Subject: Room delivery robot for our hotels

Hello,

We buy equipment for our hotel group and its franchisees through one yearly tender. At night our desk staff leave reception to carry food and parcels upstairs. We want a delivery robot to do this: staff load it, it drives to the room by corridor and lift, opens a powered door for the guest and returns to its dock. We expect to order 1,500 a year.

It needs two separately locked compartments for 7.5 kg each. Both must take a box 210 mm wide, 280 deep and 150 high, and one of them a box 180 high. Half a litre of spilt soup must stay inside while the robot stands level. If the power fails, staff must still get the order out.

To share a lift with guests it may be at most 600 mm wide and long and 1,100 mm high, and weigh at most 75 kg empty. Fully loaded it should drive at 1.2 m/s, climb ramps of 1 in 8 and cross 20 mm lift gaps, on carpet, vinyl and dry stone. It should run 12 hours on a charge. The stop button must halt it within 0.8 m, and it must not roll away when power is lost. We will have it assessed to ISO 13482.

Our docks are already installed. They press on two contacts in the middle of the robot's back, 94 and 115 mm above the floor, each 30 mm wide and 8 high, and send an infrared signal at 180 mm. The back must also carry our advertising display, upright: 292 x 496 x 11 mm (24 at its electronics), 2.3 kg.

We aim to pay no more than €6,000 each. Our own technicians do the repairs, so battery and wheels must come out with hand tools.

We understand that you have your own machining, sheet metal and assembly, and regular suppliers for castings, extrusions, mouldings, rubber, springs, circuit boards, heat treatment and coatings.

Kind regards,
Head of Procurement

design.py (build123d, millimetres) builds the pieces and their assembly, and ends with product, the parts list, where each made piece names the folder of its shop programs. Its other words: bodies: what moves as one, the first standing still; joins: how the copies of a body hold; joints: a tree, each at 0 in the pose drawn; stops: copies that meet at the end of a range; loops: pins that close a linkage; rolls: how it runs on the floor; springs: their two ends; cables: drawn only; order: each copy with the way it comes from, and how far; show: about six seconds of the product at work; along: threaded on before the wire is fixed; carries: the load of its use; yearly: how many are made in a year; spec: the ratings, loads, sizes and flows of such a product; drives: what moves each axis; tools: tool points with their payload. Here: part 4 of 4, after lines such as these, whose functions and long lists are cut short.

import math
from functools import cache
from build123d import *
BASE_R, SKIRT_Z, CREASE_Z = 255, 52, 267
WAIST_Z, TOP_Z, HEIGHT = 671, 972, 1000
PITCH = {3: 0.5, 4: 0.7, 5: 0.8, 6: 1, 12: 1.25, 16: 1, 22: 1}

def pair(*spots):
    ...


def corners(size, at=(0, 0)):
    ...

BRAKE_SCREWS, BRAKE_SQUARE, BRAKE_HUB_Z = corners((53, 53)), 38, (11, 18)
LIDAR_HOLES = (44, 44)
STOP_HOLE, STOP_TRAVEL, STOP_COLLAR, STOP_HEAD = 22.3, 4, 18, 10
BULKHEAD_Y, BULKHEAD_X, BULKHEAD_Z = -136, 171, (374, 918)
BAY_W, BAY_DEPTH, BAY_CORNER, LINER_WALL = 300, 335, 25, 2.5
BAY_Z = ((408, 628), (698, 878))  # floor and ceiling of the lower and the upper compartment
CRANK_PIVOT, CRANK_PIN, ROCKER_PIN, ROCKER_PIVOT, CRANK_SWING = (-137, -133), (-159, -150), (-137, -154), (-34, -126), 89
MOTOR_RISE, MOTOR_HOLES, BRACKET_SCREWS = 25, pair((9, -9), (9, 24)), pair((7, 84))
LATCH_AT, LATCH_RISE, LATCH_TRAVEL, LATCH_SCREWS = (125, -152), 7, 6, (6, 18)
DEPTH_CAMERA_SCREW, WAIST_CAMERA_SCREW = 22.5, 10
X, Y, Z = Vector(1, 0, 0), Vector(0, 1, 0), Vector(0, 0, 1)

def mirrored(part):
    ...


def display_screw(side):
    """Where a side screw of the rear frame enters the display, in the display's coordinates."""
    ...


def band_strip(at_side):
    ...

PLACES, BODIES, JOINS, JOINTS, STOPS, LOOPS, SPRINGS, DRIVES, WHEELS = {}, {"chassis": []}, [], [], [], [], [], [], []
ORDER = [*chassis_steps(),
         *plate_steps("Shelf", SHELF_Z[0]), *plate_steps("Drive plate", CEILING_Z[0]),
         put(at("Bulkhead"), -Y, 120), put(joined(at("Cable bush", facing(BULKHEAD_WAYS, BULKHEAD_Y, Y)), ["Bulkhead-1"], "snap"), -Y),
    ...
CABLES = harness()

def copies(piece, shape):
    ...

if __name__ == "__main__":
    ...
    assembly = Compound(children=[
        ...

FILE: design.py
        *copies("Left front light", mirrored(band_strip(False))),  # Left front light
    ])


def thread(d, start, way, length, male=False):
    return {"male": male, "d": d, "pitch": PITCH[d], "from": list(start), "to": list(Vector(start) + way * length)}


def unit(name, material, finish, grams, *threads):
    return {"bought": name, "material": material, "finish": finish, "grams": grams} | ({"threads": list(threads)} if threads else {})


WHITE, BLUE, DARK, GLOW, CAP_GREY = "#e6ecf2 plastic", "#124f92 plastic", "#121316 plastic", "#1fc0ee plastic", "#3b3a3c plastic"
POWDER, ZINC, BOARD = "dark grey paint", "zinc steel", "#1d6b3a plastic"
HUB_MOTOR = "frameless outer-rotor motor 24 V 150 W, 5 N m, 18 slots and 20 poles"
ENCODER = "magnetic ring encoder, 1024 lines"
BRAKE = "spring-applied brake 84 x 20, 6 N m holding and 5 N m stopping, 24 V 2 W with its economiser"
CASTER = "twin-wheel swivel castor 50 mm with polyurethane treads, 60 x 60 plate, 50 kg"
GEARMOTOR = "worm gear motor 24 V, 300:1, 1.5 N m, with Hall encoder"
LATCH = "spring-return solenoid slam bolt 24 V, 6 mm stroke, with bolt contact and release wire"
STOP = "latching emergency stop switch 22 mm, two normally closed contacts"
MADE = {
    "Front shell": ("ABS", WHITE),
    "Rear shell": ("ABS", WHITE),
    "Front hatch": ("ABS", WHITE),
    "Rear hatch": ("ABS", WHITE),
    "Switch flap": ("ABS", WHITE),
    "Dock window": ("PC", DARK),
    "Stripe": ("acrylic", "#1f6fe0 plastic"),
    "Right skin": ("ABS", BLUE),
    "Left skin": ("ABS", BLUE),
    "Right diffuser": ("PC", GLOW),
    "Left diffuser": ("PC", GLOW),
    "Middle bar": ("ABS", WHITE),
    "Front diffuser": ("PC", GLOW),
    "Waist window": ("PC", DARK),
    "Brow": ("ABS", BLUE),
    "Brow window": ("PC", DARK),
    "Upper door": ("PC-ABS", BLUE),
    "Lower door": ("PC-ABS", BLUE),
    "Sill": ("ABS", BLUE),
    "Right pod": ("ABS", WHITE),
    "Left pod": ("ABS", WHITE),
    "Pod lens": ("acrylic", GLOW),
    "Cap": ("PC-ABS", CAP_GREY),
    "Antenna cover": ("acrylic", CAP_GREY),
    "Reader window": ("acrylic", DARK),
    "Rear frame": ("ABS", BLUE),
    "Display pane": ("acrylic", "clear"),
    "Bottom plate": ("mild steel S235", POWDER),
    "Deck": ("mild steel S235", POWDER),
    "Cabinet floor": ("mild steel S235", POWDER),
    "Long post": ("aluminium 6061-T6", "aluminium"),
    "Short post": ("aluminium 6061-T6", "aluminium"),
    "Screen post": ("aluminium 6061-T6", "aluminium"),
    "Head post": ("aluminium 6061-T6", "aluminium"),
    "Battery tray": ("steel DC01", ZINC),
    "Battery strap": ("steel DC01", ZINC),
    "Battery stop": ("steel DC01", ZINC),
    "Switch plate": ("mild steel S235", ZINC),
    "Socket bracket": ("mild steel S235", ZINC),
    "Shell bracket": ("mild steel S235", ZINC),
    "Power board": ("FR4", BOARD),
    "Control board": ("FR4", BOARD),
    "Door board": ("FR4", BOARD),
    "Charging contact": ("brass C360", "nickel"),
    "Wheel carrier": ("structural steel S355", ZINC),  # the cold-forming grade S355MC
    "Guide rod": ("stainless steel 303", "stainless steel"),
    "End block": ("aluminium 6061-T6", "aluminium"),
    "Axle": ("alloy steel 42CrMo4", "blackened steel"),
    "Hub drum": ("aluminium 6061-T6", "aluminium"),
    "Hub cover": ("aluminium 6061-T6", "aluminium"),
    "Suspension spring": ("spring steel", "blackened steel"),
    "Upright": ("aluminium 6061-T6", "aluminium"),
    "Shelf": ("steel DC01", ZINC),
    "Drive plate": ("steel DC01", ZINC),
    "Top plate": ("steel DC01", ZINC),
    "Bulkhead": ("steel DC01", "white paint"),
    "Lower liner": ("ABS", WHITE),
    "Upper liner": ("ABS", WHITE),
    "Liner stay": ("steel DC01", ZINC),
    "Lower door tray": ("aluminium 5052-H32", "aluminium"),
    "Upper door tray": ("aluminium 5052-H32", "aluminium"),
    "Short link": ("stainless steel 304", "stainless steel"),
    "Long link": ("stainless steel 304", "stainless steel"),
    "Crank hub": ("stainless steel 304", "stainless steel"),
    "Drive sleeve": ("alloy steel 42CrMo4", "blackened steel"),
    "Motor bracket": ("steel DC01", ZINC),
    "Roll bar": ("spring steel", "blackened steel"),
    "Slot stiffener": ("mild steel S235", ZINC),
    "Camera bracket": ("steel DC01", ZINC),
    "Liner lip": ("ABS", WHITE),
    "Door beam": ("aluminium 6063-T6", "aluminium"),
}
PIECES = {name: {"folder": name.lower().replace(" ", "_"), "material": material, "finish": finish} for name, (material, finish) in MADE.items()} | {
    # Screws and hinge pins that go into steel or aluminium have a thread-locking patch
    "Screw M3x6": {"bought": "ISO7380 M3x6"},
    "Screw M3x8": {"bought": "ISO7380 M3x8"},
    "Screw M3x12": {"bought": "ISO7380 M3x12"},
    "Screw M4x6": {"bought": "ISO7380 M4x6"},
    "Screw M4x8": {"bought": "ISO7380 M4x8"},
    "Screw M4x12": {"bought": "ISO7380 M4x12"},
    "Screw M4x16": {"bought": "ISO7380 M4x16"},
    "Screw M4x20": {"bought": "ISO7380 M4x20"},
    "Screw M4x25": {"bought": "ISO7380 M4x25"},
    "Screw M5x8": {"bought": "ISO7380 M5x8"},
    "Cap screw M3x10": {"bought": "ISO4762 M3x10"},
    "Cap screw M4x6": {"bought": "ISO4762 M4x6"},
    "Cap screw M6x16": {"bought": "ISO4762 M6x16"},
    "Cap screw M6x20": {"bought": "ISO4762 M6x20"},
    "Spacer M3x10": unit("hexagon spacer M3 x 10, male and female", "brass", "brass", 2, thread(3, (0, 0, 0), -Z, 5, True), thread(3, (0, 0, 10), -Z, 7)),
    "Insert M4": {"bought": "INSERT M4x5"},
    "Standoff M3x12": {"bought": "STANDOFF M3x12"},
    "Standoff M4x4": {"bought": "STANDOFF M4x4"},
    "Clinch nut M3": {"bought": "CLINCH M3"},
    "Clinch nut M4": {"bought": "CLINCH M4"},
    "Jam nut M4": {"bought": "ISO4035 M4"},
    "Axle nut": {"bought": "ISO10511 M12x1.25"},
    "Magnet": {"bought": "MAGNET 6x3"},
    "Bearing inner ring": {"bought": "BEARING 6003"},
    "Bearing outer ring": {"bought": "BEARING 6003"},
    "Main switch": {"bought": "SWITCH rocker"},
    "Brake switch": {"bought": "SWITCH rocker"},
    "Hinge pin": unit("low-head shoulder screw 6 x 4.2, M4", "stainless steel", "stainless steel", 2.5, thread(4, (0, 0, 0), -Z, 4, True)),
    "Hinge bush": unit("polymer flange bush 6 x 8 x 4", "acetal", "#55585c plastic", 0.2),
    "Guide bush": unit("polymer flange bush 12 x 14 x 7", "acetal", "#55585c plastic", 0.7),
    "Bumper ring": unit("rubber washer 13 x 19 x 3", "rubber", "black rubber", 0.6),
    "Axle spacer": unit("bearing spacer 17 x 22 x 20", "steel", "steel", 24),
    "Display spacer": unit("spacer sleeve 3.2 x 7 x 3.5", "PA6", WHITE, 0.1),
    "Cable bush": unit("rubber grommet for a 10 mm hole", "rubber", "black rubber", 0.3),
    "Cable sleeve": unit("push-in rubber sleeve for a 10 mm hole", "rubber", "black rubber", 0.4),
    "Grommet": unit("rubber grommet for a 40 mm hole", "rubber", "black rubber", 4),
    "Tolerance ring": unit("tolerance ring 10 x 10, slips at 1.5 N m", "spring steel", "steel", 0.5),
    "Door stop": {"bought": "FOOT 10x5"},
    "Liner pad": {"bought": "FOOT 20x8"},
    "Battery pad": unit("adhesive foam pad 40 x 15 x 4", "foam", "black rubber", 3),
    "Tyre": unit("solid rubber tyre, 5.5 inch", "rubber", "black rubber", 230),
    "Stator": unit(HUB_MOTOR, "steel", "copper", 720),
    "Magnet ring": unit(HUB_MOTOR, "steel", "steel", 205),
    "Encoder head": unit(ENCODER, "FR4", BOARD, 6),
    "Encoder ring": unit(ENCODER, "steel", "blackened steel", 10),
    "Brake": unit(BRAKE, "steel", ZINC, 480, *(thread(4, (*p, 0), Z, 9) for p in BRAKE_SCREWS)),
    "Brake disc": unit(BRAKE, "phenolic laminate", "#4a4038 plastic", 20),
    "Bar bearing": unit("half of a split polymer bearing block, 5 mm", "acetal", "#55585c plastic", 3),
    "Caster plate": unit(CASTER, "steel", ZINC, 125),
    "Caster fork": unit(CASTER, "steel", POWDER, 150),
    "Caster wheel": unit(CASTER, "PA6", "#2a2b2e plastic", 60),
    "Battery": unit("LiFePO4 battery pack 25.6 V 30 Ah with protection board, fuse, thermistor and RS-485", "ABS", "#2c62b0 plastic", 7000),
    "Servo driver": unit("two-channel hub servo driver 24 V, 15 A rated and 30 A peak a channel, RS-485 and enable input", "aluminium", "black paint", 430),
    "Navigation computer": unit("fanless computer 12 V 12 W", "aluminium", "aluminium", 750),
    "Interaction computer": unit("3.5 inch Android board 12 V 6 W with wireless LAN, 4G and amplifier", "FR4", BOARD, 180),
    "Fan": unit("fan 60 x 15, 12 V 1 W", "PBT", DARK, 45),
    "Finger guard": unit("finger guard 60 x 60", "PA6", DARK, 5),
    "Main lidar": unit("lidar, 270 degrees, 25 m, 12 V 2 W", "PC", DARK, 170, *(thread(3, (*p, 0), Z, 7) for p in corners(LIDAR_HOLES))),
    "Side lidar": unit("time-of-flight lidar, 12 m, 5 V 1 W", "PC", DARK, 45, *(thread(3, (0, *p), X, 7) for p in corners((28, 28)))),
    "Depth camera": unit("depth camera, USB, 5 V 2 W", "aluminium", "black paint", 75, *(thread(3, p, -Y, 6) for p in pair((DEPTH_CAMERA_SCREW, 0, 0)))),
    "Waist camera": unit("wide-angle camera, USB, 5 V 0.5 W", "aluminium", "black paint", 25, *(thread(3, p, -Y, 6) for p in pair((WAIST_CAMERA_SCREW, 0, 0)))),
    "Gearmotor": unit(GEARMOTOR, "zinc", "steel", 165, *(thread(3, (*p, 0), Z, 6) for p in MOTOR_HOLES)),
    "Gearmotor shaft": unit(GEARMOTOR, "steel", "steel", 5),
    "End switch": unit("all-metal inductive proximity sensor 5 V", "PBT", "#e08a1e plastic", 4),
    "Latch solenoid": unit(LATCH, "steel", ZINC, 50, *(thread(3, (0, BULKHEAD_Y - LATCH_AT[1], z), -Y, 6) for z in LATCH_SCREWS)),
    "Latch bolt": unit(LATCH, "steel", "steel", 6),
    "Release knob": unit("snap-in pull knob of a Bowden cable", "PA6", "#e8c21a plastic", 2),
    "Stop switch": unit(STOP, "PA6", "#e8c21a plastic", 35, thread(22, (0, 0, 0), -Z, 36, True)),
    "Stop button": unit(STOP, "PA6", "#c0282e plastic", 9),
    "Stop switch nut": unit("panel nut M22 x 1", "brass", "nickel", 6, thread(22, (0, 0, 0), Z, 4)),
    "Charging socket": unit("push-in DC charging socket 7.4 x 5.0, 10 A, M16 barrel", "zinc", "nickel", 12, thread(16, (0, 0, 0), -Z, 10, True)),

    "Socket nut": unit("panel nut M16 x 1", "brass", "nickel", 3, thread(16, (0, 0, 0), Z, 3)),
    "Touchscreen": unit("10.1 inch touchscreen 5 V 3 W", "glass", "#27406e plastic", 330),
    "Display": unit("21.5 inch display 1920 x 1080, 12 V 14 W", "steel", "#16283f paint", 2300, *(thread(3, display_screw(s), -s * X, 8) for s in (-1, 1))),
    "Speaker": unit("loudspeaker 45 mm, 4 ohm, with adhesive gasket", "steel", "black paint", 40),
    "Code reader": unit("code reader module 5 V 0.5 W", "ABS", DARK, 25),
    "Microphone array": unit("array of four microphones, USB", "FR4", BOARD, 8),
    "Antenna": unit("adhesive antenna for wireless LAN and 4G", "FR4", DARK, 2),
    "Dock receiver": unit("infrared dock receiver strip 5 V", "FR4", DARK, 5),
    "Charge gauge": unit("LED strip 5 V 0.2 W, 76 long", "FR4", WHITE, 2),
    "Floor light": unit("LED strip 5 V 0.4 W, 110 long", "FR4", GLOW, 4),
    "Pod light": unit("LED strip 5 V 0.2 W, 60 long", "FR4", WHITE, 1),
    "Right side light": unit("LED strip 5 V 1 W, 370 long, laid to the right", "FR4", WHITE, 8),
    "Right front light": unit("LED strip 5 V 0.3 W, 112 long, laid to the right", "FR4", WHITE, 3),
    "Left side light": unit("LED strip 5 V 1 W, 370 long, laid to the left", "FR4", WHITE, 8),
    "Left front light": unit("LED strip 5 V 0.3 W, 112 long, laid to the left", "FR4", WHITE, 3),
}

product = {
    "name": "Hotel delivery robot",
    "yearly": 1500,
    "pieces": PIECES,
    "bodies": BODIES,
    "joins": JOINS,
    "joints": JOINTS,
    "stops": STOPS,
    "loops": LOOPS,
    "springs": SPRINGS,
    "drives": DRIVES,
    "rolls": {"along": [0, -1, 0], "wheels": WHEELS},
    "tools": [{"on": f"{level} liner-1", "at": [0, BULKHEAD_Y + BAY_DEPTH / 2, floor], "payload_kg": 7.5} for level, (floor, _) in zip(("Lower", "Upper"), BAY_Z)],
    "carries": [{"on": [f"{level} liner-1"], "newtons": 74} for level in ("Lower", "Upper")],
    "cables": CABLES,
    "order": ORDER,
    "show": [{"move": {"roll": 450}, "seconds": 1.5},
             {"move": {"upper latch": LATCH_TRAVEL, "lower latch": LATCH_TRAVEL}, "seconds": 0.2},
             {"move": {"upper door": CRANK_SWING}, "seconds": 1.2},
             {"move": {"lower door": CRANK_SWING}, "seconds": 1.2},
             {"light": True, "seconds": 0.5},
             {"move": {"upper door": 0, "lower door": 0}, "seconds": 1.2},
             {"move": {"upper latch": 0, "lower latch": 0}, "seconds": 0.2},
             {"move": {"roll": 0}, "seconds": 1.5}],
    "spec": {"size": [2 * BASE_R, 2 * BASE_R, HEIGHT + STOP_COLLAR + STOP_TRAVEL + STOP_HEAD], "grams": 65000, "volts": 25.6, "watts": 60, "run_hours": 12},  # watts: the mean of running and waiting
}
